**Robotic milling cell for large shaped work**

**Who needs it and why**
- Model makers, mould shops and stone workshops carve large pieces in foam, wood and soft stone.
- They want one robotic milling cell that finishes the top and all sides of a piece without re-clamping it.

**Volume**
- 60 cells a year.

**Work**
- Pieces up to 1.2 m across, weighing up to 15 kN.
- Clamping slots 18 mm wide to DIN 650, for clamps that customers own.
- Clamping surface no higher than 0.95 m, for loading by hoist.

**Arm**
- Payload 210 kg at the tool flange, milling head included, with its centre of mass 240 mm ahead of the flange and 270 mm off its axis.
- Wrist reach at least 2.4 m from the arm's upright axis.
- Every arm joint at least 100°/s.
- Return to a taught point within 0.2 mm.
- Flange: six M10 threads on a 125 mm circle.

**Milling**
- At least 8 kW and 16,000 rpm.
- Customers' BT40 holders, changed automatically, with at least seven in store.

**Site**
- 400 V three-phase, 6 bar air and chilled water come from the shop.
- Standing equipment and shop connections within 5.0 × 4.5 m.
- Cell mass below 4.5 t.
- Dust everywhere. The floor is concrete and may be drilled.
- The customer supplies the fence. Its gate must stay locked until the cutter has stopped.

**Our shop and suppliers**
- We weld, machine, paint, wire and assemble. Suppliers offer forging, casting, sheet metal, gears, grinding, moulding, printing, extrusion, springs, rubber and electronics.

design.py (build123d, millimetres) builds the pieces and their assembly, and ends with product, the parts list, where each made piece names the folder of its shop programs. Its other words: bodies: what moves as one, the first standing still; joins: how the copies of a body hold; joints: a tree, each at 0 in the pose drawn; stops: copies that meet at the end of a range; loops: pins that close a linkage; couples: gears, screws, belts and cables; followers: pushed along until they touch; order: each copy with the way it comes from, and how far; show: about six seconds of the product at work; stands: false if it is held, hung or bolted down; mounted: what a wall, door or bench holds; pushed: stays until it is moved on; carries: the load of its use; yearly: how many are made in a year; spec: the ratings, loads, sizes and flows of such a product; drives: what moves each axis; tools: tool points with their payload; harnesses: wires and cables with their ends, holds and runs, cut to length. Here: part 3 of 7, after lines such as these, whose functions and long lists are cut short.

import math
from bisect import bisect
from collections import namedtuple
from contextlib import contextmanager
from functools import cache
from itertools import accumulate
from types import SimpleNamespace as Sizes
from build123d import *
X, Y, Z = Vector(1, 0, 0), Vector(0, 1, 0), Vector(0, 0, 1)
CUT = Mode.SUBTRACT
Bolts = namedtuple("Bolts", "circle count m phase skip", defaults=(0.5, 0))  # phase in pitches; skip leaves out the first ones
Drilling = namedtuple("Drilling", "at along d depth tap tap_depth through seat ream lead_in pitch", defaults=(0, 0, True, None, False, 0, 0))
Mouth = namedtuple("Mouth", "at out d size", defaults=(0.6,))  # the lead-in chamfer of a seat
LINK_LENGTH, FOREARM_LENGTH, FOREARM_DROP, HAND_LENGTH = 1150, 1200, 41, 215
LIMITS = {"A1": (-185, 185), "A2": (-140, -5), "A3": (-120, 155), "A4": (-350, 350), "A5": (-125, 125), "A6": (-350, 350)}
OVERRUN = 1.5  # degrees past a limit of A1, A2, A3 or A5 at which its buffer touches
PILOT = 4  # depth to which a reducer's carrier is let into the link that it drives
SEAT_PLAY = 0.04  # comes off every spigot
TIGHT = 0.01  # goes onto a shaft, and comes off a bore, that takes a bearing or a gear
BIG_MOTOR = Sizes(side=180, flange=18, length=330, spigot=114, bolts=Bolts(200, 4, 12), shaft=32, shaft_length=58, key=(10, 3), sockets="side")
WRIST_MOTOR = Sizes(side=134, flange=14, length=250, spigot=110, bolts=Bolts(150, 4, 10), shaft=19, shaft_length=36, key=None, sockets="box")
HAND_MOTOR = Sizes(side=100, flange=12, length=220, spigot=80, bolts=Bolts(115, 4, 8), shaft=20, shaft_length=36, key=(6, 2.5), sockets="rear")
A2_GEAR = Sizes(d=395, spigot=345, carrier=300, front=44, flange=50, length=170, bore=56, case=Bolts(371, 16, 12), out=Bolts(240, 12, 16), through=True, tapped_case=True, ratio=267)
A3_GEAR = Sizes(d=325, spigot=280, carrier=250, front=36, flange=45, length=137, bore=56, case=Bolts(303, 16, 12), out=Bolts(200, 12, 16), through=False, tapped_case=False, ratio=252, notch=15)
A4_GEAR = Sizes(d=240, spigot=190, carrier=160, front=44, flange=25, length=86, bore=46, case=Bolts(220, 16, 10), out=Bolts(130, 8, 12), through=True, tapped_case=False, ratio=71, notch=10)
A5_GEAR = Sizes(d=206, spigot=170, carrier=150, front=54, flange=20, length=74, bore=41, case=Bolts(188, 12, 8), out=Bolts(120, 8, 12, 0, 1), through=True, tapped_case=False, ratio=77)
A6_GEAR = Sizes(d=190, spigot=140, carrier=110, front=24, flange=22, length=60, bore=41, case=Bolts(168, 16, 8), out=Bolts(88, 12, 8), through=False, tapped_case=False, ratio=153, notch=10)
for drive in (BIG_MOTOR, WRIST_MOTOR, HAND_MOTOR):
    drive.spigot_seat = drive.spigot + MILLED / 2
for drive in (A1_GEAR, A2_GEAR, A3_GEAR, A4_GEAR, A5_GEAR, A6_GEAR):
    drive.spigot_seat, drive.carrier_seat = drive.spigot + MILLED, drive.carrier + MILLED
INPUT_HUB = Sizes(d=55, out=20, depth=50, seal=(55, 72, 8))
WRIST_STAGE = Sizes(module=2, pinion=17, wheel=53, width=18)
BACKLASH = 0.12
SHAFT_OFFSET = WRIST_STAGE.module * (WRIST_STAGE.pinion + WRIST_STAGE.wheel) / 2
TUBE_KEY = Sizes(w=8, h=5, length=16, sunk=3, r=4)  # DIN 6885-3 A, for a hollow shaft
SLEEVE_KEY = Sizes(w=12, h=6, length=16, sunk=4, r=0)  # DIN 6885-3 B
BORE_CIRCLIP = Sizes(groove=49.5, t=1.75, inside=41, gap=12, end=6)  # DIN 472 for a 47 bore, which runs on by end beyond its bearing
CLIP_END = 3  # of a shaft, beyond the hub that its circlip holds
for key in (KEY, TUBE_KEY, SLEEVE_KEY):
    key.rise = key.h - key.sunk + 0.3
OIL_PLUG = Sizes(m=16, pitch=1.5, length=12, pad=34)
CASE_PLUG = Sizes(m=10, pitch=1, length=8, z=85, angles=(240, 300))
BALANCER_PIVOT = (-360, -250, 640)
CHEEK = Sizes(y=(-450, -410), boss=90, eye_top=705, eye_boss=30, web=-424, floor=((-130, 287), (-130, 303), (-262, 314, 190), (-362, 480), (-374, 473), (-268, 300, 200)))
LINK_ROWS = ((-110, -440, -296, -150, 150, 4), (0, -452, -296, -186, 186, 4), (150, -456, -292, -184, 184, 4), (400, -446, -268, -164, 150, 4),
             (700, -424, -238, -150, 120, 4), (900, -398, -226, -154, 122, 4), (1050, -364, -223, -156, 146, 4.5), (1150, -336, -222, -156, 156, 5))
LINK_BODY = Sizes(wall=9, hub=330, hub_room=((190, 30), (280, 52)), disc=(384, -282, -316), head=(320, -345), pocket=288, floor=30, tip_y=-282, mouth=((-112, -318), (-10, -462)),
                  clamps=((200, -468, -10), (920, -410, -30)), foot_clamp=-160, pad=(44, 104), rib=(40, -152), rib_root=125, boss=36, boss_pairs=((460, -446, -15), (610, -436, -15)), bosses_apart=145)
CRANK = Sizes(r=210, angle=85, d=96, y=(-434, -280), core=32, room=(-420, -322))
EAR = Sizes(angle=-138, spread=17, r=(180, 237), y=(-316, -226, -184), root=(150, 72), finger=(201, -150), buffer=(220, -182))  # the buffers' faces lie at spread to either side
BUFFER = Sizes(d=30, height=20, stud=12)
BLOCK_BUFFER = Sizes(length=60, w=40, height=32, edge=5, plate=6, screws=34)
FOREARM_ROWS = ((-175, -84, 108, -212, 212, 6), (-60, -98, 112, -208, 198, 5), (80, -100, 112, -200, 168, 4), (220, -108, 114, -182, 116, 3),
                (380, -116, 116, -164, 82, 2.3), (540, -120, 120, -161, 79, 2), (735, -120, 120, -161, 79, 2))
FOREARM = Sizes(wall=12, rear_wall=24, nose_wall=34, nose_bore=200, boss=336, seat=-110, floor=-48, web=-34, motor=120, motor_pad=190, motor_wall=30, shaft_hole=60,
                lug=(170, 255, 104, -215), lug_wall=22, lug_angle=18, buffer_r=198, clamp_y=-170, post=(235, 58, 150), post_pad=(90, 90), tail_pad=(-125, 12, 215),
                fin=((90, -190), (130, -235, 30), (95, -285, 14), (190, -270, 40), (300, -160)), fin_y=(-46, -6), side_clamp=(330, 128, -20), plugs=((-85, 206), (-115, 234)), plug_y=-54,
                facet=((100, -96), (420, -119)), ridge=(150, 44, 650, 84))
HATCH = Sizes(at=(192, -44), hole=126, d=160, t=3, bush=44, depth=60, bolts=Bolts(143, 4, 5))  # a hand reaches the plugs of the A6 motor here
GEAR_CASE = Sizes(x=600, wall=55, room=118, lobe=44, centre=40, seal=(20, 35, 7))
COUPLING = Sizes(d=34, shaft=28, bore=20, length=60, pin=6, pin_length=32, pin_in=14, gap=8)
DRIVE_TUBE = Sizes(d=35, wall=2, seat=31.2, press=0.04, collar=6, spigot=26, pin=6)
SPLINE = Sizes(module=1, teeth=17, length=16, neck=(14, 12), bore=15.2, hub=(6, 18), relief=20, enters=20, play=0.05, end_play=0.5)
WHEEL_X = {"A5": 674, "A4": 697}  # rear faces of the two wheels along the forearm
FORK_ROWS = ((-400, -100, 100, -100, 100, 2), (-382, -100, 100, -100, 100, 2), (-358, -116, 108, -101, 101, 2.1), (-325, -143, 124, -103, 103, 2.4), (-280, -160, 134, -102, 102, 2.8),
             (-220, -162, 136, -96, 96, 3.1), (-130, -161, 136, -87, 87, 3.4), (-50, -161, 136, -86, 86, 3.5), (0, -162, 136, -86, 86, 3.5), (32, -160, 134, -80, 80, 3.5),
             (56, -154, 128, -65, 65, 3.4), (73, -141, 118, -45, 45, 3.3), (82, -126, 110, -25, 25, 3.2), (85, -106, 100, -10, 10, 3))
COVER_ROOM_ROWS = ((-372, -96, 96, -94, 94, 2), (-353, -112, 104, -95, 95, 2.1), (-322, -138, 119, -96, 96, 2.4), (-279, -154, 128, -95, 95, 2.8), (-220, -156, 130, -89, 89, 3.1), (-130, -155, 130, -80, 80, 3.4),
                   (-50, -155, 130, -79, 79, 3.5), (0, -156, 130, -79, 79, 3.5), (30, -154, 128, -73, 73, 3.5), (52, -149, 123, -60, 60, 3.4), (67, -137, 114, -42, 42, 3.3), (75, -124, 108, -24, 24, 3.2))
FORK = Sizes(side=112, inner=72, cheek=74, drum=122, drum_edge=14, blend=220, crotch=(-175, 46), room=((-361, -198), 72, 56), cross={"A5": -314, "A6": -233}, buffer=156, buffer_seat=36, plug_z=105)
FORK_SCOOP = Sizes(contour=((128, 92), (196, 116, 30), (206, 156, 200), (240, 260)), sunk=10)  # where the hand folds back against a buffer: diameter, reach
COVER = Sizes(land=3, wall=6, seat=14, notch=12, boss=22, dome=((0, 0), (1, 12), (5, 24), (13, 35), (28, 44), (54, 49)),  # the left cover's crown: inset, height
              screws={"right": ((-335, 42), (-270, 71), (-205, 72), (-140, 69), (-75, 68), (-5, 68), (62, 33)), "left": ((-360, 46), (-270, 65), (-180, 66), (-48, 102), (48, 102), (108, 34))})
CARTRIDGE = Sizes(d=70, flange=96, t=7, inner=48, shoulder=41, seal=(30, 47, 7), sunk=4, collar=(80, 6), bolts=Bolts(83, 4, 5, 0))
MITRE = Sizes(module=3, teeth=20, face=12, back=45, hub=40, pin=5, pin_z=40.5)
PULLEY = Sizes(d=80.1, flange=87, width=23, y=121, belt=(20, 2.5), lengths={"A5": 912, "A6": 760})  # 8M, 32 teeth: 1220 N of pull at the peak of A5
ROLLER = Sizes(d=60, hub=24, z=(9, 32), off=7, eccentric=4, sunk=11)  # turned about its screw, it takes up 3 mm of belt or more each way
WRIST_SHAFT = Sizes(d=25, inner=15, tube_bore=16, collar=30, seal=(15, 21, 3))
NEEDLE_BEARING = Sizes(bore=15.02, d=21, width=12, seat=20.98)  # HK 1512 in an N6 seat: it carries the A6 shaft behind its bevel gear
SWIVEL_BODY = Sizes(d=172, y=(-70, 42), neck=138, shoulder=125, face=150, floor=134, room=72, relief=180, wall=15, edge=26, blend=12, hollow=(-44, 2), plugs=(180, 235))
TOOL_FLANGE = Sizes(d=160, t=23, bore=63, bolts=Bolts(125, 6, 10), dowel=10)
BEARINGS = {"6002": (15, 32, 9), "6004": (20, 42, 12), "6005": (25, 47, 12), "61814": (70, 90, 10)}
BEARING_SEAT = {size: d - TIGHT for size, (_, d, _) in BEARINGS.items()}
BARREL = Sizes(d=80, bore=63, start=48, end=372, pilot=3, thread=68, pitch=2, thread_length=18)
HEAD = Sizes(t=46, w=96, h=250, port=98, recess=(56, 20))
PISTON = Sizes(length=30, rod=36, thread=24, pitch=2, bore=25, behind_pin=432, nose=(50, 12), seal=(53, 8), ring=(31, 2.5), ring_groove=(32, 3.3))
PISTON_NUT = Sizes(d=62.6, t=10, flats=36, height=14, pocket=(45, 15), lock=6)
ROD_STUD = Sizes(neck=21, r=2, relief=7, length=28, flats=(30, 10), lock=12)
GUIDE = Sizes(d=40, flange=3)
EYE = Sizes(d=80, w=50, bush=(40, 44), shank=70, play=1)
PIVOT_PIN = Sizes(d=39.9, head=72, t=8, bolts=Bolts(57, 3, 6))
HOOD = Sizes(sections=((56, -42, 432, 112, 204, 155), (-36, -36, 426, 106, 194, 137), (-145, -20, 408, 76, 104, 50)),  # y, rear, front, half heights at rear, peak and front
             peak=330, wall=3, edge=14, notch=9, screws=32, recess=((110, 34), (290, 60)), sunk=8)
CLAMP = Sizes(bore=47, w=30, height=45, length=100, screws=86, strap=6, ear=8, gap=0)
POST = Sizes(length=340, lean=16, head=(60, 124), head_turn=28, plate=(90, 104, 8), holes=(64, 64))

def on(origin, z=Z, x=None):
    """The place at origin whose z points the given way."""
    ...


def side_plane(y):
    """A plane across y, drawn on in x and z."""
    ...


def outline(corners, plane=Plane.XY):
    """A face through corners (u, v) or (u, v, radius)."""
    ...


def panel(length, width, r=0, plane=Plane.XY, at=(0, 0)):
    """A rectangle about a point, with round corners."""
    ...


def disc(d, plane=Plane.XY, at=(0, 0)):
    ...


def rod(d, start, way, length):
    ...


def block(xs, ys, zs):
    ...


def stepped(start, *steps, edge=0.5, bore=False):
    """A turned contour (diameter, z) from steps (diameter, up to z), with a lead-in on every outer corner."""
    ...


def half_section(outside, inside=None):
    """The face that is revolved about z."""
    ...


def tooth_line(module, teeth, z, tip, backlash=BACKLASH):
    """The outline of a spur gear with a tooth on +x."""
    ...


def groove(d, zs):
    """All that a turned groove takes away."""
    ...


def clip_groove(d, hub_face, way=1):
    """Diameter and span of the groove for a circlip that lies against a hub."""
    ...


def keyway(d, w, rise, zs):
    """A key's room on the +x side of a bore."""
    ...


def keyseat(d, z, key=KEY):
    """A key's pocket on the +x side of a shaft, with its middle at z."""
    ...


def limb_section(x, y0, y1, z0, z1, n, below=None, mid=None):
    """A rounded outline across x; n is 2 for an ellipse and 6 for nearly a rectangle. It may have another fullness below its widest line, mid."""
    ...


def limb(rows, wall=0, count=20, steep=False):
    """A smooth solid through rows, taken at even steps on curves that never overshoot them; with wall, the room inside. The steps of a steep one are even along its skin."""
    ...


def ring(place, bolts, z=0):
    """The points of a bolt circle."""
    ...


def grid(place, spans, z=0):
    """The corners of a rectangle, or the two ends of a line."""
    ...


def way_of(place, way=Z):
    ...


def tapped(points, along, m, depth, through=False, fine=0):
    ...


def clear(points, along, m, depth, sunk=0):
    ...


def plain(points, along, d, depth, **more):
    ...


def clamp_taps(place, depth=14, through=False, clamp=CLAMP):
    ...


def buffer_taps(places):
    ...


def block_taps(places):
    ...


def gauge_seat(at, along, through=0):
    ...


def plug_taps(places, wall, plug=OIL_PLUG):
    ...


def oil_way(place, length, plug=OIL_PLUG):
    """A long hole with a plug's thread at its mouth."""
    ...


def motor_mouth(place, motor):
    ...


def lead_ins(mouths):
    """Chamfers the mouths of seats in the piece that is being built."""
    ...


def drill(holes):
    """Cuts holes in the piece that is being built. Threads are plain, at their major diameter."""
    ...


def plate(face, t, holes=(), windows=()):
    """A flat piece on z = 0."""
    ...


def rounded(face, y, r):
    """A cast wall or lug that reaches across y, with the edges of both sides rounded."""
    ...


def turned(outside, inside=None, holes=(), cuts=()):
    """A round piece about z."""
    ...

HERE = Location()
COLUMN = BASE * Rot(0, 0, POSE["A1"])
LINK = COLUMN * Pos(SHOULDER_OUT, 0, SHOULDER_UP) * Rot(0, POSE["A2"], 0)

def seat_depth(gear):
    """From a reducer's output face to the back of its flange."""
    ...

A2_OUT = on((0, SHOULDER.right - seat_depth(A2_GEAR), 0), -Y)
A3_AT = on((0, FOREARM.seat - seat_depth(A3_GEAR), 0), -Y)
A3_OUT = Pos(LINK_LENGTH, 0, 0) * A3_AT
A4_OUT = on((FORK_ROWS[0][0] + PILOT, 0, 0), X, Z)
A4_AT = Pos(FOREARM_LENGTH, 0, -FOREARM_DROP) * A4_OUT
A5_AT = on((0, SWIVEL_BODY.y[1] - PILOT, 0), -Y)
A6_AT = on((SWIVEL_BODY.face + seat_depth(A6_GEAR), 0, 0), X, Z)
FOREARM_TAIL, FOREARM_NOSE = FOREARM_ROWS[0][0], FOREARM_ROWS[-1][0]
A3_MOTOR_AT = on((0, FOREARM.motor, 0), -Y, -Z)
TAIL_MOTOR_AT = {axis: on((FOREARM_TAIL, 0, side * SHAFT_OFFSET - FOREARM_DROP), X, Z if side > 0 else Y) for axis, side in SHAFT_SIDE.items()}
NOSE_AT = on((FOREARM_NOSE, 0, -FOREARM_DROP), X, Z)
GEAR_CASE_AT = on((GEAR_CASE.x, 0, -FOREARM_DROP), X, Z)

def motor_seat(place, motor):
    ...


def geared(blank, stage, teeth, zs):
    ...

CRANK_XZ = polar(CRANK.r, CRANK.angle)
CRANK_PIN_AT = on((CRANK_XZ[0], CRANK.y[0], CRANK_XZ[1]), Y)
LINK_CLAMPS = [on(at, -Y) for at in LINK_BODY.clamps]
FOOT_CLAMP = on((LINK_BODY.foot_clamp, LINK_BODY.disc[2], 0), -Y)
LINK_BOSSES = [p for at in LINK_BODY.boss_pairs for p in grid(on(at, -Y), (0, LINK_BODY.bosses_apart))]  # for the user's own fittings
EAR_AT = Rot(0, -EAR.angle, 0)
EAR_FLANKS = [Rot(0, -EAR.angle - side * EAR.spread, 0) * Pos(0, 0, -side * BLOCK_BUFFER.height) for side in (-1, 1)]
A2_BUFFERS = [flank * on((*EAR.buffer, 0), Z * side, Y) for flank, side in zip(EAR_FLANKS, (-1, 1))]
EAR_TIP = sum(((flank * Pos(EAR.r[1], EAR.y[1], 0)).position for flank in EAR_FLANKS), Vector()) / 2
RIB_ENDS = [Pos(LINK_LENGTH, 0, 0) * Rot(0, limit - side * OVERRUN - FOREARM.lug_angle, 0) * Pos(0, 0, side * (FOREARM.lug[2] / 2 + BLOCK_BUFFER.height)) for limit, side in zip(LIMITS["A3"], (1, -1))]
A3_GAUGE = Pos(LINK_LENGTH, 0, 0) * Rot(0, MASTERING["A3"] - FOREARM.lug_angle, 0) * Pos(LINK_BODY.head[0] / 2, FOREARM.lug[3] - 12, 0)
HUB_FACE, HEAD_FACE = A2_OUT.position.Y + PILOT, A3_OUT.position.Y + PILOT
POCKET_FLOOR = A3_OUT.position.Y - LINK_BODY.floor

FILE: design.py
LINK_HOLES = (tapped(ring(A2_OUT, A2_GEAR.out), -Y, 16, 34) + clear(ring(A3_OUT, A3_GEAR.out, LINK_BODY.floor), Y, 16, LINK_BODY.floor, 2)
              + plain([CRANK_PIN_AT.position], Y, EYE.bush[0], CRANK.y[1] - CRANK.y[0], lead_in=1) + tapped(ring(CRANK_PIN_AT, PIVOT_PIN.bolts), Y, 6, 14)
              + [h for place in [*LINK_CLAMPS, FOOT_CLAMP] for h in clamp_taps(place)] + block_taps(A2_BUFFERS) + tapped(LINK_BOSSES, Y, 8, 2 * LINK_BODY.wall, True)
              + gauge_seat(EAR_TIP, -way_of(EAR_AT, X)) + gauge_seat(A3_GAUGE.position, -way_of(A3_GAUGE, X)))
LINK_MOUTHS = [Mouth((0, HUB_FACE, 0), Y, A2_GEAR.carrier_seat), Mouth((LINK_LENGTH, HEAD_FACE, 0), Y, A3_GEAR.carrier_seat)]


def between_flanks(flanks, radii):
    """The corners, seen from the side, of a stop that reaches from one flank to the other."""
    spots = [(flank * Pos(r, 0, 0)).position for flank, order in zip(flanks, (1, -1)) for r in radii[::order]]
    return [(p.X, p.Z) for p in spots]


def link_skin(stock=0):
    b, elbow = LINK_BODY, (LINK_LENGTH, 0)
    with BuildPart() as part:
        add(limb(LINK_ROWS))
        (x0, y0), (x1, y1) = b.mouth
        extrude(outline([(x0, y0), (x0 - 50, y0), (x0 - 50, y1), (x1, y1)]), b.disc[0], both=True, mode=CUT)
        extrude(disc(b.head[0], side_plane(HEAD_FACE + stock), elbow), HEAD_FACE + stock - b.head[1], dir=-Y)
        tip = LINK_LENGTH + b.head[0] / 2
        extrude(outline([(tip + 5, b.tip_y), (tip - b.head[0] + 60, b.head[1] - 16), (tip - b.head[0], b.head[1] - 60), (tip + 5, b.head[1] - 60)]), b.head[0], both=True, mode=CUT)
        extrude(disc(b.disc[0], side_plane(b.disc[1])), b.disc[1] - b.disc[2], dir=-Y)
        extrude(disc(b.hub, side_plane(HUB_FACE + stock)), HUB_FACE + stock - b.disc[1], dir=-Y)
        u, v = CRANK_XZ
        lug = [(u - CRANK.d / 2, 0), (u + 4 * CRANK.d, 0), (u + 1.2 * CRANK.d, v - 50, 150), (u + 30, v + CRANK.d / 2, 46), (u - CRANK.d / 2, v + CRANK.d / 2, 46)]
        add(rounded(outline(lug), CRANK.y, 8))
        ear, root = between_flanks(EAR_FLANKS, EAR.r), [(EAR_AT * Pos(EAR.root[0], 0, side * EAR.root[1] / 2)).position for side in (1, -1)]
        extrude(outline(ear, side_plane(EAR.y[1])), EAR.y[2] - EAR.y[1], dir=Y)
        extrude(outline(between_flanks(EAR_FLANKS, (EAR.finger[0], EAR.r[1])), side_plane(EAR.y[2])), EAR.finger[1] - EAR.y[2], dir=Y)
        extrude(outline(ear[1:3] + [(p.X, p.Z) for p in root], side_plane(EAR.y[0])), EAR.y[1] - EAR.y[0], dir=Y)
        rib = between_flanks(RIB_ENDS, [FOREARM.buffer_r + side * b.rib[0] / 2 for side in (-1, 1)])
        extrude(outline(rib, side_plane(b.rib[1])), b.rib[1] - POCKET_FLOOR + 12, dir=-Y)
        extrude(outline(between_flanks(RIB_ENDS, (b.rib_root, FOREARM.buffer_r)), side_plane(HEAD_FACE - PILOT)), HEAD_FACE - PILOT - POCKET_FLOOR + 12, dir=-Y)
        for place in LINK_CLAMPS:
            extrude(panel(*b.pad, 12, Plane(place)), -24)
        add([rod(b.boss, p, Y, 2 * b.wall) for p in LINK_BOSSES])
    return part.part


def link_room():
    """The hollow, from the open foot to the pocket at the elbow, with its core prints."""
    b = LINK_BODY
    rows = [(x, y0, min(y1, b.disc[2] + b.wall - 4) if x < b.disc[0] / 2 else y1, *rest) for x, y0, y1, *rest in LINK_ROWS[:-2]]
    with BuildPart() as part:
        add(limb([(-240, *rows[0][1:]), *rows, (1000, -372, -226, -112, 112, 4), (1100, -340, -226, -90, 90, 4)], b.wall))
        extrude(disc(b.pocket, side_plane(POCKET_FLOOR), (LINK_LENGTH, 0)), 220, dir=-Y)
        for d, wall in b.hub_room:
            extrude(disc(d, side_plane(HUB_FACE - wall)), HUB_FACE - wall - b.disc[2] + 30, dir=-Y)
        u, v = CRANK_XZ
        extrude(outline([(u + 42, v / 2), (u + 150, v / 2), (u + 42, v + 24, 8)], side_plane(CRANK.room[0])), CRANK.room[1] - CRANK.room[0], dir=Y)
        add(rod(CRANK.core, (u, CRANK.y[0] - 1, v), Y, CRANK.y[1] - CRANK.y[0] + 2))
    return part.part


def make_link_arm():
    with BuildPart() as part:
        add(link_skin())
        add(link_room(), mode=CUT)
        add([A2_OUT * rod(A2_GEAR.carrier_seat, (0, 0, 0), -Z, PILOT), A3_OUT * rod(A3_GEAR.carrier_seat, (0, 0, 0), -Z, PILOT)], mode=CUT)
        lead_ins(LINK_MOUTHS)
        drill(LINK_HOLES)
    return part.part


# ================================================================ forearm
LUG_AT = Rot(0, -FOREARM.lug_angle, 0)
A3_BUFFERS = [LUG_AT * on((FOREARM.buffer_r, FOREARM.lug[3] + BLOCK_BUFFER.length / 2 + 1, side * FOREARM.lug[2] / 2), Z * side, Y) for side in (-1, 1)]
ELBOW_CLAMP = LUG_AT * on((FOREARM.lug[1], FOREARM.clamp_y, 0), X, Y)
SIDE_CLAMP = on(FOREARM.side_clamp, Y, -Z)
POST_AT = Pos(FOREARM.post)
HATCH_AT = on((HATCH.at[0], FOREARM.motor, HATCH.at[1]), Y)
A3_PLUGS = [Rot(0, -angle, 0) * on((r, FOREARM.plug_y, 0), X) for angle, r in FOREARM.plugs]
CASE_PORTS = [Rot(0, 0, angle) * on((0, 0, CASE_PLUG.z), X) for angle in CASE_PLUG.angles]
NOSE_PLUGS = [GEAR_CASE_AT * port * Pos(0, 0, A4_GEAR.d / 2 + 2) for port in CASE_PORTS]  # over the plugs of the gear case
FOREARM_HOLES = (tapped(ring(A3_AT, A3_GEAR.case, -seat_depth(A3_GEAR)), Y, 12, 30) + tapped(ring(A3_MOTOR_AT, BIG_MOTOR.bolts), -Y, 12, FOREARM.motor_wall, True)
                 + [h for place in TAIL_MOTOR_AT.values() for h in tapped(ring(place, WRIST_MOTOR.bolts), X, 10, FOREARM.rear_wall - 4)]
                 + tapped(ring(NOSE_AT, A4_GEAR.case), -X, 10, 23) + clamp_taps(ELBOW_CLAMP) + clamp_taps(SIDE_CLAMP) + tapped(grid(POST_AT, POST.holes), -Z, 8, 16)
                 + block_taps(A3_BUFFERS) + tapped(ring(HATCH_AT, HATCH.bolts), -Y, 5, 11) + plug_taps(NOSE_PLUGS, FOREARM.wall + 3)
                 + [oil_way(place, r - A3_GEAR.spigot / 2 + 4)._replace(through=False) for place, (_, r) in zip(A3_PLUGS, FOREARM.plugs)]
                 + gauge_seat((LUG_AT * Pos(FOREARM.lug[1], FOREARM.lug[3] + 12, 14 - FOREARM.lug[2] / 2)).position, -way_of(LUG_AT, X))
                 + gauge_seat((FOREARM_NOSE - FOREARM.nose_wall / 2, -A4_GEAR.d / 2, -FOREARM_DROP), Y))
FOREARM_MOUTHS = [Mouth((0, FOREARM.seat, 0), -Y, A3_GEAR.spigot_seat), Mouth((0, FOREARM.floor, 0), -Y, INPUT_HUB.seal[1]), Mouth(NOSE_AT.position, X, FOREARM.nose_bore),
                  motor_mouth(A3_MOTOR_AT, BIG_MOTOR), *(motor_mouth(place, WRIST_MOTOR) for place in TAIL_MOTOR_AT.values())]


def forearm_facet(wall=0):
    """All that lies beyond the flat on the forearm's right side."""
    (x0, y0), (x1, y1) = FOREARM.facet
    return Solid.extrude(outline([(x0, y0 + wall), (x1, y1 + wall), (x1, 2 * y1), (x0, 2 * y1)], Plane.XY.offset(-FOREARM.boss)), Z * 2 * FOREARM.boss)


def forearm_skin(stock=0):
    f = FOREARM
    with BuildPart() as part:
        add(limb(FOREARM_ROWS))
        add(forearm_facet(), mode=CUT)
        length, width, x, top = f.ridge
        extrude(panel(length, width, 12, Plane.XY.offset(top), (x, 0)), -f.wall, taper=-30)
        if stock:
            extrude(Face(limb_section(*FOREARM_ROWS[0])), stock, dir=-X)
            extrude(Face(limb_section(*FOREARM_ROWS[-1])), stock, dir=X)
        extrude(disc(f.boss, side_plane(0)), stock - f.seat, dir=-Y)
        extrude(panel(f.motor_pad, f.motor_pad, 20, side_plane(0)), f.motor + stock, dir=Y)
        extrude(LUG_AT * panel(f.lug[1] - f.lug[0], f.lug[2], 5, side_plane(0), ((f.lug[0] + f.lug[1]) / 2, 0)), -f.lug[3], dir=-Y)
        for place in (POST_AT, Pos(f.tail_pad)):
            extrude(panel(*f.post_pad, 8, Plane(place)), -140)
        extrude(panel(CLAMP.w + 10, CLAMP.length + 10, 8, Plane(SIDE_CLAMP)), -40)
        add(rounded(outline(f.fin), f.fin_y, 8))
        extrude(disc(HATCH.d, Plane(HATCH_AT).offset(stock)), -HATCH.depth - stock)
        for place in A3_PLUGS + NOSE_PLUGS:
            extrude(disc(OIL_PLUG.pad, Plane(place)), -OIL_PLUG.pad)
    return part.part


def forearm_room(stock=0, prints=10):
    """The hollow for shafts and A6 motor, and the A3 gear room."""
    f = FOREARM
    with BuildPart() as part:
        add(limb(FOREARM_ROWS, f.wall))
        add(forearm_facet(f.wall), mode=CUT)
        add(block((FOREARM_TAIL + f.rear_wall + 6, FOREARM_NOSE - f.nose_wall), (-f.boss, f.boss), (-f.boss, f.boss)), mode=Mode.INTERSECT)
        extrude(disc(f.boss - 8, side_plane(f.web)), f.boss, dir=-Y, mode=CUT)
        extrude(panel(f.motor_pad - 8, f.motor_pad - 8, 20, side_plane(f.motor - f.motor_wall)), f.boss, dir=Y, mode=CUT)
        extrude(disc(HATCH.d - 2, Plane(HATCH_AT)), -f.rear_wall, mode=CUT)
        for place in A3_PLUGS:
            extrude(disc(OIL_PLUG.pad - 2, Plane(place)), -f.boss / 4, mode=CUT)
        add(on((0, 0, 0), Y) * Solid.revolve(half_section(stepped(f.seat - prints, (A3_GEAR.spigot_seat - 2 * stock, f.seat + 20), (A3_GEAR.spigot + 2, f.floor), (f.shaft_hole, f.motor + prints), edge=0)), 360, Axis.Z))
        extrude(LUG_AT * panel(f.lug[1] - f.lug[0] - 2 * f.lug_wall, f.lug[2] - 2 * f.lug_wall, 10, side_plane(-30), ((f.lug[0] + f.lug[1]) / 2, 0)), -f.lug[3] - 30 - f.lug_wall, dir=-Y)
        add(HATCH_AT * rod(HATCH.hole, (0, 0, prints), -Z, prints + HATCH.depth + 10))
        add(NOSE_AT * rod(f.nose_bore - 2 * stock, (0, 0, prints), -Z, prints + f.nose_wall + 1))
        for place in TAIL_MOTOR_AT.values():
            add(place * rod(f.shaft_hole, (0, 0, -prints), Z, prints + f.rear_wall + 10))
    return part.part


def make_forearm():
    with BuildPart() as part:
        add(forearm_skin())
        add(forearm_room(), mode=CUT)
        add([motor_seat(A3_MOTOR_AT, BIG_MOTOR), *(motor_seat(place, WRIST_MOTOR) for place in TAIL_MOTOR_AT.values())], mode=CUT)
        add(rod(INPUT_HUB.seal[1], (0, FOREARM.floor, 0), Y, INPUT_HUB.seal[2]), mode=CUT)
        lead_ins(FOREARM_MOUTHS)
        drill(FOREARM_HOLES)
    return part.part


HATCH_HOLES = clear(ring(HERE, HATCH.bolts), Z, 5, HATCH.t)


def make_hatch():
    return plate(disc(HATCH.d), HATCH.t, HATCH_HOLES, [disc(HATCH.bush)])


# ================================================================ wrist drive; z runs forward from the gear case's rear face
A4_BACK_BOLTS = Bolts(176, 6, 6)
CASE_RECESS = 14
CASE_LENGTH = A4_AT.position.X - A4_GEAR.length - GEAR_CASE.x + CASE_RECESS
CASE_PLUGS = [port * Pos(0, 0, (FOREARM.nose_bore - 3) / 2) for port in CASE_PORTS]
GEAR_CASE_BLANK = (stepped(0, (FOREARM.nose_bore - 3, CASE_LENGTH - 30), (FOREARM.nose_bore - 0.2, CASE_LENGTH), edge=1),
                   stepped(0, (HAND_MOTOR.spigot_seat, 6), (GEAR_CASE.centre, GEAR_CASE.wall), (GEAR_CASE.room, CASE_LENGTH - CASE_RECESS), (A4_GEAR.spigot_seat, CASE_LENGTH), bore=True),
                   clear(ring(HERE, A4_BACK_BOLTS), Z, 6, CASE_LENGTH - CASE_RECESS) + tapped(ring(HERE, HAND_MOTOR.bolts), Z, 8, 22)
                   + [oil_way(place, (FOREARM.nose_bore - GEAR_CASE.room) / 2, CASE_PLUG) for place in CASE_PLUGS])
GEAR_CASE_MOUTHS = [Mouth((side * SHAFT_OFFSET, 0, z), out, BEARING_SEAT["6004"]) for side in (-1, 1) for z, out in ((0, -Z), (GEAR_CASE.wall, Z))]
PINION_JOURNAL = BEARINGS["6004"][0]
PINION_NECK = (SPLINE.neck[0], (-CLIP_END - 1 - SPLINE.neck[1], -CLIP_END - 1))  # the hob runs out here
PINION_SPLINE = (PINION_NECK[1][0] - SPLINE.length, PINION_NECK[1][0])
PINION_GROOVE = clip_groove(PINION_JOURNAL, 0, -1)
WHEEL_Z = {axis: x - GEAR_CASE.x for axis, x in WHEEL_X.items()}
PINION_TEETH = {axis: (z - 1, z + WRIST_STAGE.width + 1) for axis, z in WHEEL_Z.items()}

WRIST_PINION = {axis: stepped(PINION_SPLINE[0], (WRIST_MOTOR.shaft, PINION_NECK[1][1]), (PINION_JOURNAL + TIGHT, GEAR_CASE.wall), (25, zs[0]), (WRIST_STAGE.module * (WRIST_STAGE.pinion + 2), zs[1]))
                for axis, zs in PINION_TEETH.items()}
A4_SLEEVE = Sizes(d=45, seat=40, bore=30.06)
WHEEL_BORE = {"A5": WRIST_SHAFT.d, "A4": A4_SLEEVE.seat}
WRIST_WHEEL = {axis: (stepped(0, (WRIST_STAGE.module * (WRIST_STAGE.wheel + 2), WRIST_STAGE.width)), stepped(0, (d - TIGHT, WRIST_STAGE.width), bore=True)) for axis, d in WHEEL_BORE.items()}
WHEEL_KEY = {"A5": TUBE_KEY, "A4": SLEEVE_KEY}
COUPLING_KEY_RISE = HAND_MOTOR.key[1] + 0.3
SHAFT_COUPLING = (stepped(-2, (28, 0), (COUPLING.d, COUPLING.length)), stepped(-2, (COUPLING.bore + SEAT_PLAY, COUPLING.length / 2), (COUPLING.shaft + TIGHT, COUPLING.length), bore=True),
                  plain([(0, COUPLING.d / 2, z) for z in (COUPLING.pin_in, COUPLING.length - COUPLING.pin_in)], -Y, COUPLING.pin, COUPLING.d, ream=True))
# A drive shaft floats between the tips of motor and pinion, which its two cross pins face.
SHAFT_END_LENGTH = DRIVE_TUBE.collar + DRIVE_TUBE.spigot
SHAFT_PIN_Z = SPLINE.enters + SPLINE.end_play + DRIVE_TUBE.pin / 2
SHAFT_END = (stepped(0, (DRIVE_TUBE.d, DRIVE_TUBE.collar), (DRIVE_TUBE.seat + DRIVE_TUBE.press, SHAFT_END_LENGTH)),
             [(SPLINE.bore + 2 * SPLINE.hub[0], 0), *stepped(SPLINE.hub[0], (SPLINE.bore, SPLINE.hub[1]), (SPLINE.relief, SHAFT_END_LENGTH), edge=0)],
             plain([(0, DRIVE_TUBE.seat / 2, SHAFT_PIN_Z)], -Y, DRIVE_TUBE.pin, DRIVE_TUBE.d))
SHAFT_ENDS = [Pos(0, 0, FOREARM_TAIL - GEAR_CASE.x + WRIST_MOTOR.shaft_length - SPLINE.enters), on((0, 0, PINION_SPLINE[0] + SPLINE.enters), -Z)]
DRIVE_SHAFT_LENGTH = SHAFT_ENDS[1].position.Z - SHAFT_ENDS[0].position.Z - 2 * DRIVE_TUBE.collar
DRIVE_SHAFT_SEATS = ((0, DRIVE_TUBE.spigot + 2), (DRIVE_SHAFT_LENGTH - DRIVE_TUBE.spigot - 2, DRIVE_SHAFT_LENGTH))
DRIVE_SHAFT_HOLES = plain([(0, DRIVE_TUBE.d / 2, z) for z in (SHAFT_PIN_Z - DRIVE_TUBE.collar, DRIVE_SHAFT_LENGTH + DRIVE_TUBE.collar - SHAFT_PIN_Z)], -Y, DRIVE_TUBE.pin, DRIVE_TUBE.d)
A6_PIN_Z = COUPLING.gap + COUPLING.length - COUPLING.pin_in
WRIST_Z = FOREARM_LENGTH - GEAR_CASE.x
MITRE_FRONT = MITRE.module * MITRE.teeth / 2 - 7  # from the cones' apex to a mitre gear's front face
MITRE_KEY = (MITRE.back + MITRE_FRONT) / 2
SPACER_RING = CARTRIDGE.inner - MITRE.back
JOURNAL = WRIST_SHAFT.d + TIGHT
TUBE_BEARING_X = FORK.cross["A5"] - MITRE.back - 2 * SPACER_RING - BEARINGS["6005"][2]
TUBE_BEARING_Z = TUBE_BEARING_X - A4_OUT.position.X
BORE_CIRCLIP_Z = TUBE_BEARING_Z + BEARINGS["6005"][2]
BEARING_SLEEVE_END = BORE_CIRCLIP_Z + BORE_CIRCLIP.end
BEARING_SLEEVE = (stepped(0, CARTRIDGE.collar, (CARTRIDGE.d, BEARING_SLEEVE_END)),
                  stepped(0, (BEARING_SEAT["6005"], CARTRIDGE.seal[2] + 1), (CARTRIDGE.shoulder, TUBE_BEARING_Z), (BEARING_SEAT["6005"], BEARING_SLEEVE_END), bore=True))
BEARING_SLEEVE_GROOVE = (BORE_CIRCLIP.groove, (BORE_CIRCLIP_Z, BORE_CIRCLIP_Z + BORE_CIRCLIP.t + 0.1))
CROTCH_X = FORK.crotch[0]
CROTCH_BEARING_X = FORK.room[0][1] + 4
TUBE_FRONT = WRIST_Z + FORK.cross["A5"] - MITRE_FRONT
TUBE_SEAL_Z = TUBE_FRONT + CLIP_END
NEEDLE_BEARING_Z = TUBE_SEAL_Z + WRIST_SHAFT.seal[2] + 0.5
TUBE_END = NEEDLE_BEARING_Z + NEEDLE_BEARING.width + 0.5
A5_TUBE = (stepped(WHEEL_Z["A5"] - CLIP_END, (JOURNAL, WHEEL_Z["A5"] + WRIST_STAGE.width), (WRIST_SHAFT.collar, WRIST_Z + TUBE_BEARING_X), (JOURNAL, TUBE_END)),
           stepped(WHEEL_Z["A5"] - CLIP_END, (WRIST_SHAFT.tube_bore, TUBE_SEAL_Z), (NEEDLE_BEARING.seat, TUBE_END - 0.3), edge=0) + [(NEEDLE_BEARING.seat + 0.6, TUBE_END)])
A5_TUBE_GROOVES = (clip_groove(WRIST_SHAFT.d, WHEEL_Z["A5"], -1), clip_groove(WRIST_SHAFT.d, TUBE_FRONT))
A5_TUBE_KEYS = (WHEEL_Z["A5"] + WRIST_STAGE.width / 2, WRIST_Z + FORK.cross["A5"] - MITRE_KEY)
A6_FRONT = WRIST_Z + CROTCH_BEARING_X + BEARINGS["6002"][2]
A6_GROOVES = (clip_groove(WRIST_SHAFT.inner, A6_FRONT), clip_groove(WRIST_SHAFT.inner, WRIST_Z + CROTCH_BEARING_X, -1))
A6_SHAFT = (stepped(COUPLING.gap + COUPLING.length / 2, (COUPLING.shaft - 0.02, COUPLING.gap + COUPLING.length), (WRIST_SHAFT.inner, A6_FRONT + CLIP_END)), None,
            plain([(0, COUPLING.shaft / 2, A6_PIN_Z)], -Y, COUPLING.pin, COUPLING.shaft, ream=True)
            + plain([(WRIST_SHAFT.inner / 2, 0, WRIST_Z + FORK.cross["A6"] - MITRE.pin_z)], -X, MITRE.pin, WRIST_SHAFT.inner, ream=True))
# A cross shaft and its cartridge: z runs outward from the wrist's middle plane.
CARTRIDGE_END = FORK.side + CARTRIDGE.t
SEAL_TRACK = CARTRIDGE_END - CARTRIDGE.seal[2] - 1
CARTRIDGE_BEARINGS = (CARTRIDGE.inner, SEAL_TRACK - BEARINGS["6005"][2])
PULLEY_FACE = PULLEY.y + PULLEY.width
CROSS_SHAFT = stepped(MITRE_FRONT - CLIP_END, (JOURNAL, SEAL_TRACK), (WRIST_SHAFT.collar, PULLEY.y), (JOURNAL, PULLEY_FACE + CLIP_END))
CROSS_SHAFT_GROOVES = (clip_groove(WRIST_SHAFT.d, MITRE_FRONT, -1), clip_groove(WRIST_SHAFT.d, PULLEY_FACE))
CROSS_SHAFT_KEYS = (MITRE_KEY, PULLEY.y + PULLEY.width / 2)
BEARING_CARTRIDGE = (stepped(CARTRIDGE.inner, (CARTRIDGE.d, FORK.side), (CARTRIDGE.flange, CARTRIDGE_END)),
                     stepped(CARTRIDGE.inner, (BEARING_SEAT["6005"], CARTRIDGE.inner + BEARINGS["6005"][2]), (CARTRIDGE.shoulder, CARTRIDGE_BEARINGS[1]), (BEARING_SEAT["6005"], CARTRIDGE_END), bore=True),
                     clear(ring(HERE, CARTRIDGE.bolts, CARTRIDGE_END), -Z, 5, CARTRIDGE.t, CARTRIDGE.sunk))


def make_gear_case():
    seat, width = BEARING_SEAT["6004"], BEARINGS["6004"][2]
    with BuildPart() as part:
        add(turned(*GEAR_CASE_BLANK))
        bores = half_section(stepped(0, (seat, width), (GEAR_CASE.seal[1], GEAR_CASE.wall - width), (seat, GEAR_CASE.wall), (GEAR_CASE.lobe, CASE_LENGTH), edge=0))
        with Locations([(side * SHAFT_OFFSET, 0) for side in (-1, 1)]):
            add(Solid.revolve(bores, 360, Axis.Z), mode=CUT)
        lead_ins(GEAR_CASE_MOUTHS)
    return part.part


def wrist_pinion(axis):
    blank = turned(WRIST_PINION[axis], cuts=[groove(*PINION_NECK), groove(*PINION_GROOVE)])
    return geared(geared(blank, SPLINE, SPLINE.teeth, PINION_SPLINE), WRIST_STAGE, WRIST_STAGE.pinion, PINION_TEETH[axis])


def make_a4_pinion():
    return wrist_pinion("A4")


def make_a5_pinion():
    return wrist_pinion("A5")


def wrist_wheel(axis):
    zs = (0, WRIST_STAGE.width)
    return geared(turned(*WRIST_WHEEL[axis], cuts=[keyway(WHEEL_BORE[axis], WHEEL_KEY[axis].w, WHEEL_KEY[axis].rise, zs)]), WRIST_STAGE, WRIST_STAGE.wheel, zs)


def make_a4_wheel():
    return wrist_wheel("A4")


def make_a5_wheel():
    return wrist_wheel("A5")


def make_coupling():
    return turned(*SHAFT_COUPLING, cuts=[keyway(COUPLING.bore, HAND_MOTOR.key[0], COUPLING_KEY_RISE, (-2, COUPLING.length))])


def spline_hole():
    return tooth_line(SPLINE.module, SPLINE.teeth, 0, (WRIST_MOTOR.shaft + SPLINE.play) / 2, BACKLASH - SPLINE.play)


def make_shaft_end():
    """Its short, greased spline is centred on the tips of the teeth and rocks 0.2 degrees; motor and pinion stand 0.05 degrees out of line at most."""
    return turned(*SHAFT_END, cuts=[Solid.extrude(Face(spline_hole()), Z * SHAFT_END_LENGTH)])


def make_drive_shaft():
    """A drawn tube whose seats are ground true to its outside. Hinged on its two splines it whirls at 10800 rpm; it runs at 6900 at most."""
    t, (rear, front) = DRIVE_TUBE, DRIVE_SHAFT_SEATS
    return turned(stepped(0, (t.d, DRIVE_SHAFT_LENGTH), edge=0), stepped(0, (t.seat, rear[1]), (t.d - 2 * t.wall, front[0]), (t.seat, front[1]), edge=0), DRIVE_SHAFT_HOLES)


def make_a5_tube_shaft():
    return turned(*A5_TUBE, cuts=[keyseat(WRIST_SHAFT.d, z, TUBE_KEY) for z in A5_TUBE_KEYS] + [groove(*g) for g in A5_TUBE_GROOVES])


def make_a6_shaft():
    return turned(*A6_SHAFT, cuts=[groove(*g) for g in A6_GROOVES])


def make_cross_shaft():
    return turned(CROSS_SHAFT, cuts=[keyseat(WRIST_SHAFT.d, z) for z in CROSS_SHAFT_KEYS] + [groove(*g) for g in CROSS_SHAFT_GROOVES])


def make_bearing_sleeve():
    d, (start, end) = BEARING_SLEEVE_GROOVE
    return turned(*BEARING_SLEEVE, cuts=[rod(d, (0, 0, start), Z, end - start)])


def make_cartridge():
    return turned(*BEARING_CARTRIDGE)


def make_pivot_cartridge():
    """It is also the journal of A5: of steel, hardened and ground where the swivel's bearing sits and its seal runs."""
    return turned(*BEARING_CARTRIDGE)


# ================================================================ wrist fork, covers, swivel housing and flange
CARTRIDGE_PLACES = {"A5 cross": on((FORK.cross["A5"], 0, 0), Y), "A6 cross": on((FORK.cross["A6"], 0, 0), -Y), "A6 pivot": on((0, 0, 0), -Y)}
COVER_AT = {"left": on((0, FORK.side, 0), Y), "right": on((0, -FORK.side, 0), -Y)}
COVER_SCREWS = {side: [(x, way * z) for x, z in screws for way in (-1, 1)] for side, screws in COVER.screws.items()}
COVER_HOLES = {side: clear([(*p, COVER.seat) for p in points], -Z, 5, COVER.seat) for side, points in COVER_SCREWS.items()}
ROLLER_AT = {axis: CARTRIDGE_PLACES[axis + " cross"] * Pos(-x / 2 - ROLLER.eccentric, ROLLER.off, FORK.side) for axis, x in FORK.cross.items()}
FORK_PLUG = on((FORK.cross["A6"] - MITRE.pin_z, 0, FORK.plug_z))
A5_ENDS = [(limit + side * OVERRUN, side) for limit, side in zip(LIMITS["A5"], (-1, 1))]
A5_BUFFERS = [Rot(0, angle, 0) * on((FORK.buffer, 0, -side * (A6_GEAR.d / 2 + BUFFER.height)), Z * side) for angle, side in A5_ENDS]
FORK_HOLES = (tapped(ring(A4_OUT, A4_GEAR.out), X, 12, 21) + tapped(ring(A5_AT, A5_GEAR.case, -A5_GEAR.front), -Y, 8, FORK.side - A5_GEAR.flange - FORK.inner, True)
              + [h for place in CARTRIDGE_PLACES.values() for h in tapped(ring(place, CARTRIDGE.bolts, FORK.side), -way_of(place), 5, 12)]
              + [h for side, place in COVER_AT.items() for h in tapped([(place * Pos(*p)).position for p in COVER_SCREWS[side]], -way_of(place), 5, 12)]
              + plug_taps([FORK_PLUG], FORK_PLUG.position.Z - FORK.room[2]) + [h for place in ROLLER_AT.values() for h in tapped([place.position], -way_of(place), 8, 17)]
              + buffer_taps(A5_BUFFERS) + gauge_seat((FORK_ROWS[0][0] + 12, FORK_ROWS[0][1], 0), Y) + gauge_seat((0, FORK.inner + 10, -FORK.drum), Z))


def cheek_outline(inset=0):
    """The left cheek of the fork, or its cover, seen from the side."""
    with BuildSketch() as sketch:
        with Locations((FORK.cross["A5"] / 2, 0)):
            SlotCenterToCenter(-FORK.cross["A5"], 2 * (FORK.cheek - inset))
        Circle(FORK.drum - inset)
        fillet([v for v in sketch.vertices() if -FORK.drum < v.X < -1], FORK.blend + inset)
    return sketch.sketch.face()


@cache
def wrist_skin():
    return limb(FORK_ROWS, count=32, steep=True)


def fork_skin(stock=0):
    crotch, corner = FORK.crotch
    scoop = outline([(0, FORK_SCOOP.contour[0][1]), *((d / 2, *rest) for d, *rest in FORK_SCOOP.contour), (0, FORK_SCOOP.contour[-1][1])], Plane.XZ)
    with BuildPart() as cheek:
        extrude(side_plane(FORK.inner) * cheek_outline(), FORK.side - FORK.inner + stock, dir=Y)
        fillet(cheek.faces().sort_by(Axis.Y)[0].edges(), FORK.drum_edge)
    with BuildPart() as part:
        add(wrist_skin())
        split(bisect_by=side_plane(FORK.side - 1))
        split(bisect_by=side_plane(-FORK.side - stock), keep=Keep.BOTTOM)
        if stock:
            extrude(part.faces().sort_by(Axis.X)[0], stock, dir=-X)
        add(cheek.part)
        extrude(panel(-2 * crotch, 2 * FORK.inner, corner), FORK.drum, both=True, mode=CUT)
        for angle, side in A5_ENDS:
            hand = Rot(0, angle, 0) * on((0, 0, -side * FORK_SCOOP.sunk), X, Z * side)
            revolve(hand * scoop, Axis(hand), mode=CUT)
        extrude(disc(OIL_PLUG.pad, Plane(FORK_PLUG)), -20)
        for place in A5_BUFFERS:
            extrude(disc(FORK.buffer_seat, Plane(place)), BUFFER.height, mode=CUT)
    return part.part


def fork_room(stock=0, prints=10):
    """The bevel gear room and the bores that lead into it."""
    (rear, front), half_width, half_height = FORK.room
    with BuildPart() as part:
        extrude(panel(2 * half_width, 2 * half_height, 40, Plane.YZ.offset(rear)), front - rear)
        for place in A5_BUFFERS:
            extrude(disc(FORK.buffer_seat + 10, Plane(place)), -2 * BUFFER.stud, mode=CUT)
        for name, place in CARTRIDGE_PLACES.items():
            start = FORK.inner - prints if name == "A6 pivot" else 0
            add(place * rod(CARTRIDGE.d + SEAT_PLAY - 2 * stock, (0, 0, start), Z, FORK.side + prints - start))
        add(rod(A5_GEAR.spigot_seat - 2 * stock, (0, FORK.inner - prints, 0), Y, FORK.side - FORK.inner + 2 * prints))
    return part.part


FORK_REAR_BORES = ((A4_GEAR.carrier_seat, A4_OUT.position.X), (CARTRIDGE.collar[0] + 0.5, A4_OUT.position.X + CARTRIDGE.collar[1]), (CARTRIDGE.d + SEAT_PLAY, FORK.room[0][0] + 1))
FORK_CROTCH_BORES = ((BEARING_SEAT["6002"], CROTCH_BEARING_X), (27, FORK.room[0][1] - 1))
FORK_MOUTHS = [*(Mouth((place * Pos(0, 0, FORK.side)).position, way_of(place), CARTRIDGE.d + SEAT_PLAY) for place in CARTRIDGE_PLACES.values()),
               Mouth((0, FORK.side - A5_GEAR.flange, 0), Y, A5_GEAR.spigot_seat), Mouth((FORK_ROWS[0][0], 0, 0), -X, A4_GEAR.carrier_seat),
               Mouth((FORK_REAR_BORES[1][1], 0, 0), -X, FORK_REAR_BORES[2][0]), Mouth((CROTCH_X, 0, 0), X, BEARING_SEAT["6002"])]


def make_wrist_fork():
    with BuildPart() as part:
        add(fork_skin())
        add(fork_room(), mode=CUT)
        for d, x in FORK_REAR_BORES:
            extrude(disc(d, Plane.YZ.offset(x)), FORK_ROWS[0][0] - x, mode=CUT)
        for d, x in FORK_CROTCH_BORES:
            extrude(disc(d, Plane.YZ.offset(x)), CROTCH_X - x, mode=CUT)
        extrude(disc(A5_GEAR.d + 2, side_plane(FORK.side)), A5_GEAR.flange, dir=-Y, mode=CUT)
        lead_ins(FORK_MOUTHS)
        drill(FORK_HOLES)
    return part.part


def cap(skin, depth):
    """What lies of a skin beyond the fork's right face, raised on a straight land."""
    with BuildPart() as part:
        add(Pos(0, 0, COVER.land) * COVER_AT["right"].inverse() * skin)
        split(bisect_by=Plane.XY.offset(COVER.land))
        extrude(part.faces().sort_by(Axis.Z)[0], COVER.land + depth, dir=-Z)
    return part.part


def crown(wall, depth):
    """The dome of the left cover; with wall, the room under it."""
    (widest, top), foot = COVER.dome[-1], cheek_outline(wall)
    with BuildPart() as part:
        loft([Pos(0, 0, z * (1 - wall / top)) * cheek_outline(inset + wall * (1 - inset / widest)) for inset, z in COVER.dome])
        if depth:
            extrude(foot, depth, dir=-Z)
    return part.part


def cover_casting(side, stock=0):
    """A domed shell whose screws lie in notches round its edge."""
    right = side == "right"
    with BuildPart() as room:
        add(cap(limb(COVER_ROOM_ROWS, steep=True), stock + 1) if right else crown(COVER.wall, stock + 1))
        extrude([disc(COVER.boss, at=p) for p in COVER_SCREWS[side]], FORK.cheek, both=True, mode=CUT)
    with BuildPart() as part:
        add(cap(wrist_skin(), stock) if right else crown(0, stock))
        add(room.part, mode=CUT)
        for x, y in COVER_SCREWS[side]:
            spine = 0 if math.hypot(x, y) < FORK.drum and not right else min(max(x, FORK.cross["A5"]), 0)
            extrude(panel(2 * COVER.notch, COVER.notch, COVER.notch / 2, Plane((x, y, COVER.seat), (x - spine, y, 0), Z), (COVER.notch / 2, 0)), FORK.cheek, dir=Z, mode=CUT)
    return part.part


def wrist_cover(side):
    with BuildPart() as part:
        add(cover_casting(side))
        drill(COVER_HOLES[side])
    return part.part


def make_left_cover():
    return wrist_cover("left")


def make_right_cover():
    return wrist_cover("right")


SWIVEL_PLUGS = [Rot(0, -angle, 0) * on((SWIVEL_BODY.d / 2 + 2, sum(SWIVEL_BODY.hollow) / 2, 0), X) for angle in SWIVEL_BODY.plugs]
SWIVEL_HOLES = (tapped(ring(A5_AT, A5_GEAR.out), -Y, 12, 23) + tapped(ring(A6_AT, A6_GEAR.case, -seat_depth(A6_GEAR)), -X, 8, 16) + plug_taps(SWIVEL_PLUGS, SWIVEL_BODY.wall + 3)
                + gauge_seat((0, SWIVEL_BODY.y[1] - 16, -SWIVEL_BODY.d / 2), Z) + gauge_seat((SWIVEL_BODY.face - 10, 0, -A6_GEAR.d / 2), Z))
SWIVEL_MOUTHS = [Mouth((0, SWIVEL_BODY.y[1], 0), Y, A5_GEAR.carrier_seat), Mouth((0, SWIVEL_BODY.y[0], 0), -Y, BEARING_SEAT["61814"]), Mouth((SWIVEL_BODY.face, 0, 0), X, A6_GEAR.spigot_seat)]
SWIVEL_SEAT = BEARINGS["61814"][2] + 8  # bearing and seal


def swivel_skin(stock=0):
    s = SWIVEL_BODY
    with BuildPart() as part:
        revolve(outline([(0, 0), (0, s.neck / 2), (s.shoulder, s.neck / 2, s.blend), (s.shoulder, A6_GEAR.d / 2, s.blend), (s.face + stock, A6_GEAR.d / 2), (s.face + stock, 0)]), Axis.X)
        extrude(panel(s.relief, 2 * s.relief, 0, side_plane(s.y[1] - 2)), s.d, dir=Y, mode=CUT)
        revolve(outline([(0, s.y[0] - stock), (s.d / 2 - 25, s.y[0] - stock), (s.d / 2 - 25, s.y[0] + 1), (s.d / 2, s.y[0] + 5, s.edge), (s.d / 2, s.y[1] + stock), (0, s.y[1] + stock)]), Axis.Y)
        for place in SWIVEL_PLUGS:
            extrude(disc(OIL_PLUG.pad, Plane(place)), -s.wall)
    return part.part


def swivel_room(prints=10):
    s = SWIVEL_BODY
    with BuildPart() as part:
        add([rod(s.neck - 2 * s.wall, (0, 0, 0), X, s.face + prints), rod(s.d - 2 * s.wall, (0, s.hollow[0], 0), Y, s.d)])
        split(bisect_by=side_plane(s.hollow[1]))
        add(rod(s.room + 4, (0, s.y[0] - prints, 0), Y, prints - s.y[0] + 10))
        add(rod(s.room - 4, (0, 0, 0), X, s.face + prints))
    return part.part


def make_swivel_housing():
    s = SWIVEL_BODY
    with BuildPart() as part:
        add(swivel_skin())
        add(swivel_room(), mode=CUT)
        add([A5_AT * rod(A5_GEAR.carrier_seat, (0, 0, 0), -Z, PILOT), rod(BEARING_SEAT["61814"], (0, s.y[0], 0), Y, SWIVEL_SEAT), rod(A6_GEAR.spigot_seat, (s.floor, 0, 0), X, s.face)], mode=CUT)
        lead_ins(SWIVEL_MOUTHS)
        drill(SWIVEL_HOLES)
    return part.part


FLANGE_DOWEL = (TOOL_FLANGE.bolts.circle / 2, 0, 0)
FLANGE_DISC = (stepped(-TOOL_FLANGE.t, (TOOL_FLANGE.d, 0), edge=1), stepped(-TOOL_FLANGE.t, (A6_GEAR.carrier_seat, PILOT - TOOL_FLANGE.t), (TOOL_FLANGE.bore, 0), bore=True),
               clear(ring(HERE, A6_GEAR.out), -Z, 8, TOOL_FLANGE.t, 9) + tapped(ring(HERE, TOOL_FLANGE.bolts), -Z, 10, TOOL_FLANGE.t, True)
               + plain([FLANGE_DOWEL], -Z, TOOL_FLANGE.dowel, TOOL_FLANGE.t, ream=True) + gauge_seat((-TOOL_FLANGE.d / 2, 0, -TOOL_FLANGE.t / 2), X))


def make_tool_flange():
    return turned(*FLANGE_DISC)


# ================================================================ counterbalance: z along the rod, y along the pins
CRANK_AT = (COLUMN.inverse() * LINK * Pos(CRANK_XZ[0], BALANCER_PIVOT[1], CRANK_XZ[1])).position
BALANCER_LENGTH = (CRANK_AT - Vector(BALANCER_PIVOT)).length
BALANCER_WAY = (CRANK_AT - Vector(BALANCER_PIVOT)).normalized()
BALANCER = COLUMN * on(BALANCER_PIVOT, BALANCER_WAY, Y.cross(BALANCER_WAY))
BARREL_FLOOR = BARREL.start + BARREL.thread_length
BARREL_MOUTH = BARREL.end + BARREL.pilot
CYLINDER_BARREL = (stepped(BARREL.start, (BARREL.d, BARREL_MOUTH)), stepped(BARREL.start, (BARREL.thread, BARREL_FLOOR + 6), (BARREL.bore, BARREL_MOUTH), edge=1, bore=True))
REAR_EYE = stepped(-EYE.d / 2, (BARREL.d, BARREL.start), (BARREL.thread, BARREL_FLOOR), edge=1)
REAR_EYE_FLATS = BARREL.start - 1
BREATHER_AT = on((BARREL.d / 2, 0, BARREL_FLOOR - 30), X)
REAR_EYE_HOLES = plain([(28, 0, BARREL_FLOOR)], -Z, 4, 32, through=False) + [h._replace(depth=13) for h in tapped([BREATHER_AT.position], -X, 5, 7)]
ROD_END = PISTON.behind_pin - EYE.shank
PISTON_ROD = stepped(-PISTON_NUT.height, (PISTON.thread, PISTON.length), (PISTON.rod - 0.06, ROD_END), (PISTON.thread, ROD_END + ROD_STUD.length), edge=1.5)
ROD_WAISTS = [(ROD_STUD.neck, zs, ROD_STUD.r) for zs in ((PISTON_NUT.t + 2 * PISTON.pitch, PISTON.length), (ROD_END, ROD_END + ROD_STUD.relief))]
ROD_FLATS = (ROD_END - ROD_STUD.flats[1], ROD_END)
EYE_RELIEF = (BARREL.thread - 3, (BARREL.start, BARREL.start + 4))
PISTON_NOSE = PISTON.length + PISTON.nose[1]
ROD_RING_Z = PISTON.length + PISTON.nose[1] / 2
ROD_RING_GROOVE = (PISTON.ring_groove[0], [ROD_RING_Z + side * PISTON.ring_groove[1] / 2 for side in (-1, 1)])
# The bronze piston is its own guide; its nose closes round the rod and an O-ring, ahead of the thread.
# The seal slides onto its open end unstretched, and the nut's flange closes the groove.
PISTON_BODY = (stepped(PISTON_NUT.t, (PISTON.seal[0], PISTON_NUT.t + PISTON.seal[1]), (BARREL.bore - 0.08, PISTON.length), (PISTON.nose[0], PISTON_NOSE)),
               stepped(PISTON_NUT.t, (PISTON.bore, PISTON.length), (PISTON.rod, PISTON_NOSE - 1.5), edge=0) + [(PISTON.rod + 1.5, PISTON_NOSE)])
NUT_BLANK = stepped(-PISTON_NUT.height, (PISTON_NUT.flats + 5, 0), (PISTON_NUT.d, PISTON_NUT.t), edge=0.3)
NUT_LOCK, EYE_LOCK = on((0, PISTON.thread / 2, -PISTON_NUT.height / 2), Y), on((PISTON.thread / 2, 0, (ROD_STUD.relief + ROD_STUD.length) / 2 - EYE.shank), X)  # the tips of the set screws
PISTON_NUT_HOLES = tapped([(0, PISTON_NUT.flats / 2, NUT_LOCK.position.Z)], -Y, 6, (PISTON_NUT.flats - PISTON.thread) / 2 + 2, True)
ROD_SEAL, WIPER = (PISTON.rod, 46, 8), (PISTON.rod, 44, 4)
# Guide and seal go in from the oil side, so that the pressure holds them against the head's shoulder.
GUIDE_Z = HEAD.recess[1] + ROD_SEAL[2]
HEAD_BORES = ((BARREL.d + SEAT_PLAY, BARREL.pilot), HEAD.recess, (ROD_SEAL[1], GUIDE_Z + GUIDE.flange), (GUIDE.d, HEAD.t - WIPER[2]), (WIPER[1], HEAD.t))
HEAD_MOUTHS = [Mouth((0, 0, HEAD.recess[1]), -Z, ROD_SEAL[1], 1), Mouth((0, 0, HEAD.t), Z, WIPER[1])]
ROD_GUIDE = (stepped(GUIDE_Z, (ROD_SEAL[1] - 0.1, GUIDE_Z + GUIDE.flange), (GUIDE.d + 0.04, HEAD.t - WIPER[2]), edge=0.3), stepped(GUIDE_Z, (PISTON.rod + 0.04, HEAD.t - WIPER[2]), edge=0.3, bore=True))
ROD_EYE_HOLES = (tapped([(0, 0, -EYE.shank)], Z, PISTON.thread, ROD_STUD.length + 4, fine=PISTON.pitch) + plain([(0, 0, -EYE.shank)], Z, PISTON.bore, ROD_STUD.r, through=False)
                 + tapped([(EYE.w / 2, 0, EYE_LOCK.position.Z)], -X, 6, (EYE.w - PISTON.thread) / 2 + 2, True))
HEAD_PORTS = [(side * HEAD.port, 0, 0) for side in (-1, 1)]
HEAD_GALLERY_Z = 14
HEAD_PLUGS = [on((side * HEAD.h / 2, 0, HEAD_GALLERY_Z), X * side) for side in (-1, 1)]
HOOD_SCREWS = [Vector(side * HOOD.screws, -HEAD.w / 2, HEAD.t / 4) for side in (-1, 1)]
HEAD_HOLES = (tapped(HEAD_PORTS, Z, 16, 15, fine=1.5) + [Drilling(p.position, -way_of(p), 9, HEAD.h / 2 - HEAD.recess[0] / 2 + 2, 10, 12, pitch=1) for p in HEAD_PLUGS]
              + tapped(HOOD_SCREWS, Y, 6, 16))
HOOD_MOUTH, HOOD_FACE = HOOD.sections[0][0], HOOD.sections[-1][0]
HOOD_AT = on((0, HOOD_MOUTH, 0), -Y, Z)
HOOD_DEPTH = HOOD_MOUTH - HOOD_FACE
HOOD_HOLES = clear([(BARREL.end + p.Z, p.X, HOOD_DEPTH) for p in HOOD_SCREWS], -Z, 6, HOOD.wall + 1)
HOOD_NOTCHES = {"boss": ((-CHEEK.boss / 2 - 15, CHEEK.boss / 2 + 6), (-2 * CHEEK.boss, CHEEK.boss / 2 + 6), HOOD_DEPTH),
                "rod": ((BARREL.end + HEAD.t - 4, BARREL.end + 2 * HEAD.t), (-PISTON.rod, PISTON.rod), HOOD_MOUTH + EYE.w / 2 + 2)}
SPACER_LENGTH = -HOOD_FACE - HOOD.wall - HEAD.w / 2
CRANK_CLIP_Z = BALANCER_PIVOT[1] + EYE.w / 2 + EYE.play - CRANK.y[0]
CRANK_GROOVE = clip_groove(EYE.bush[0], CRANK_CLIP_Z)
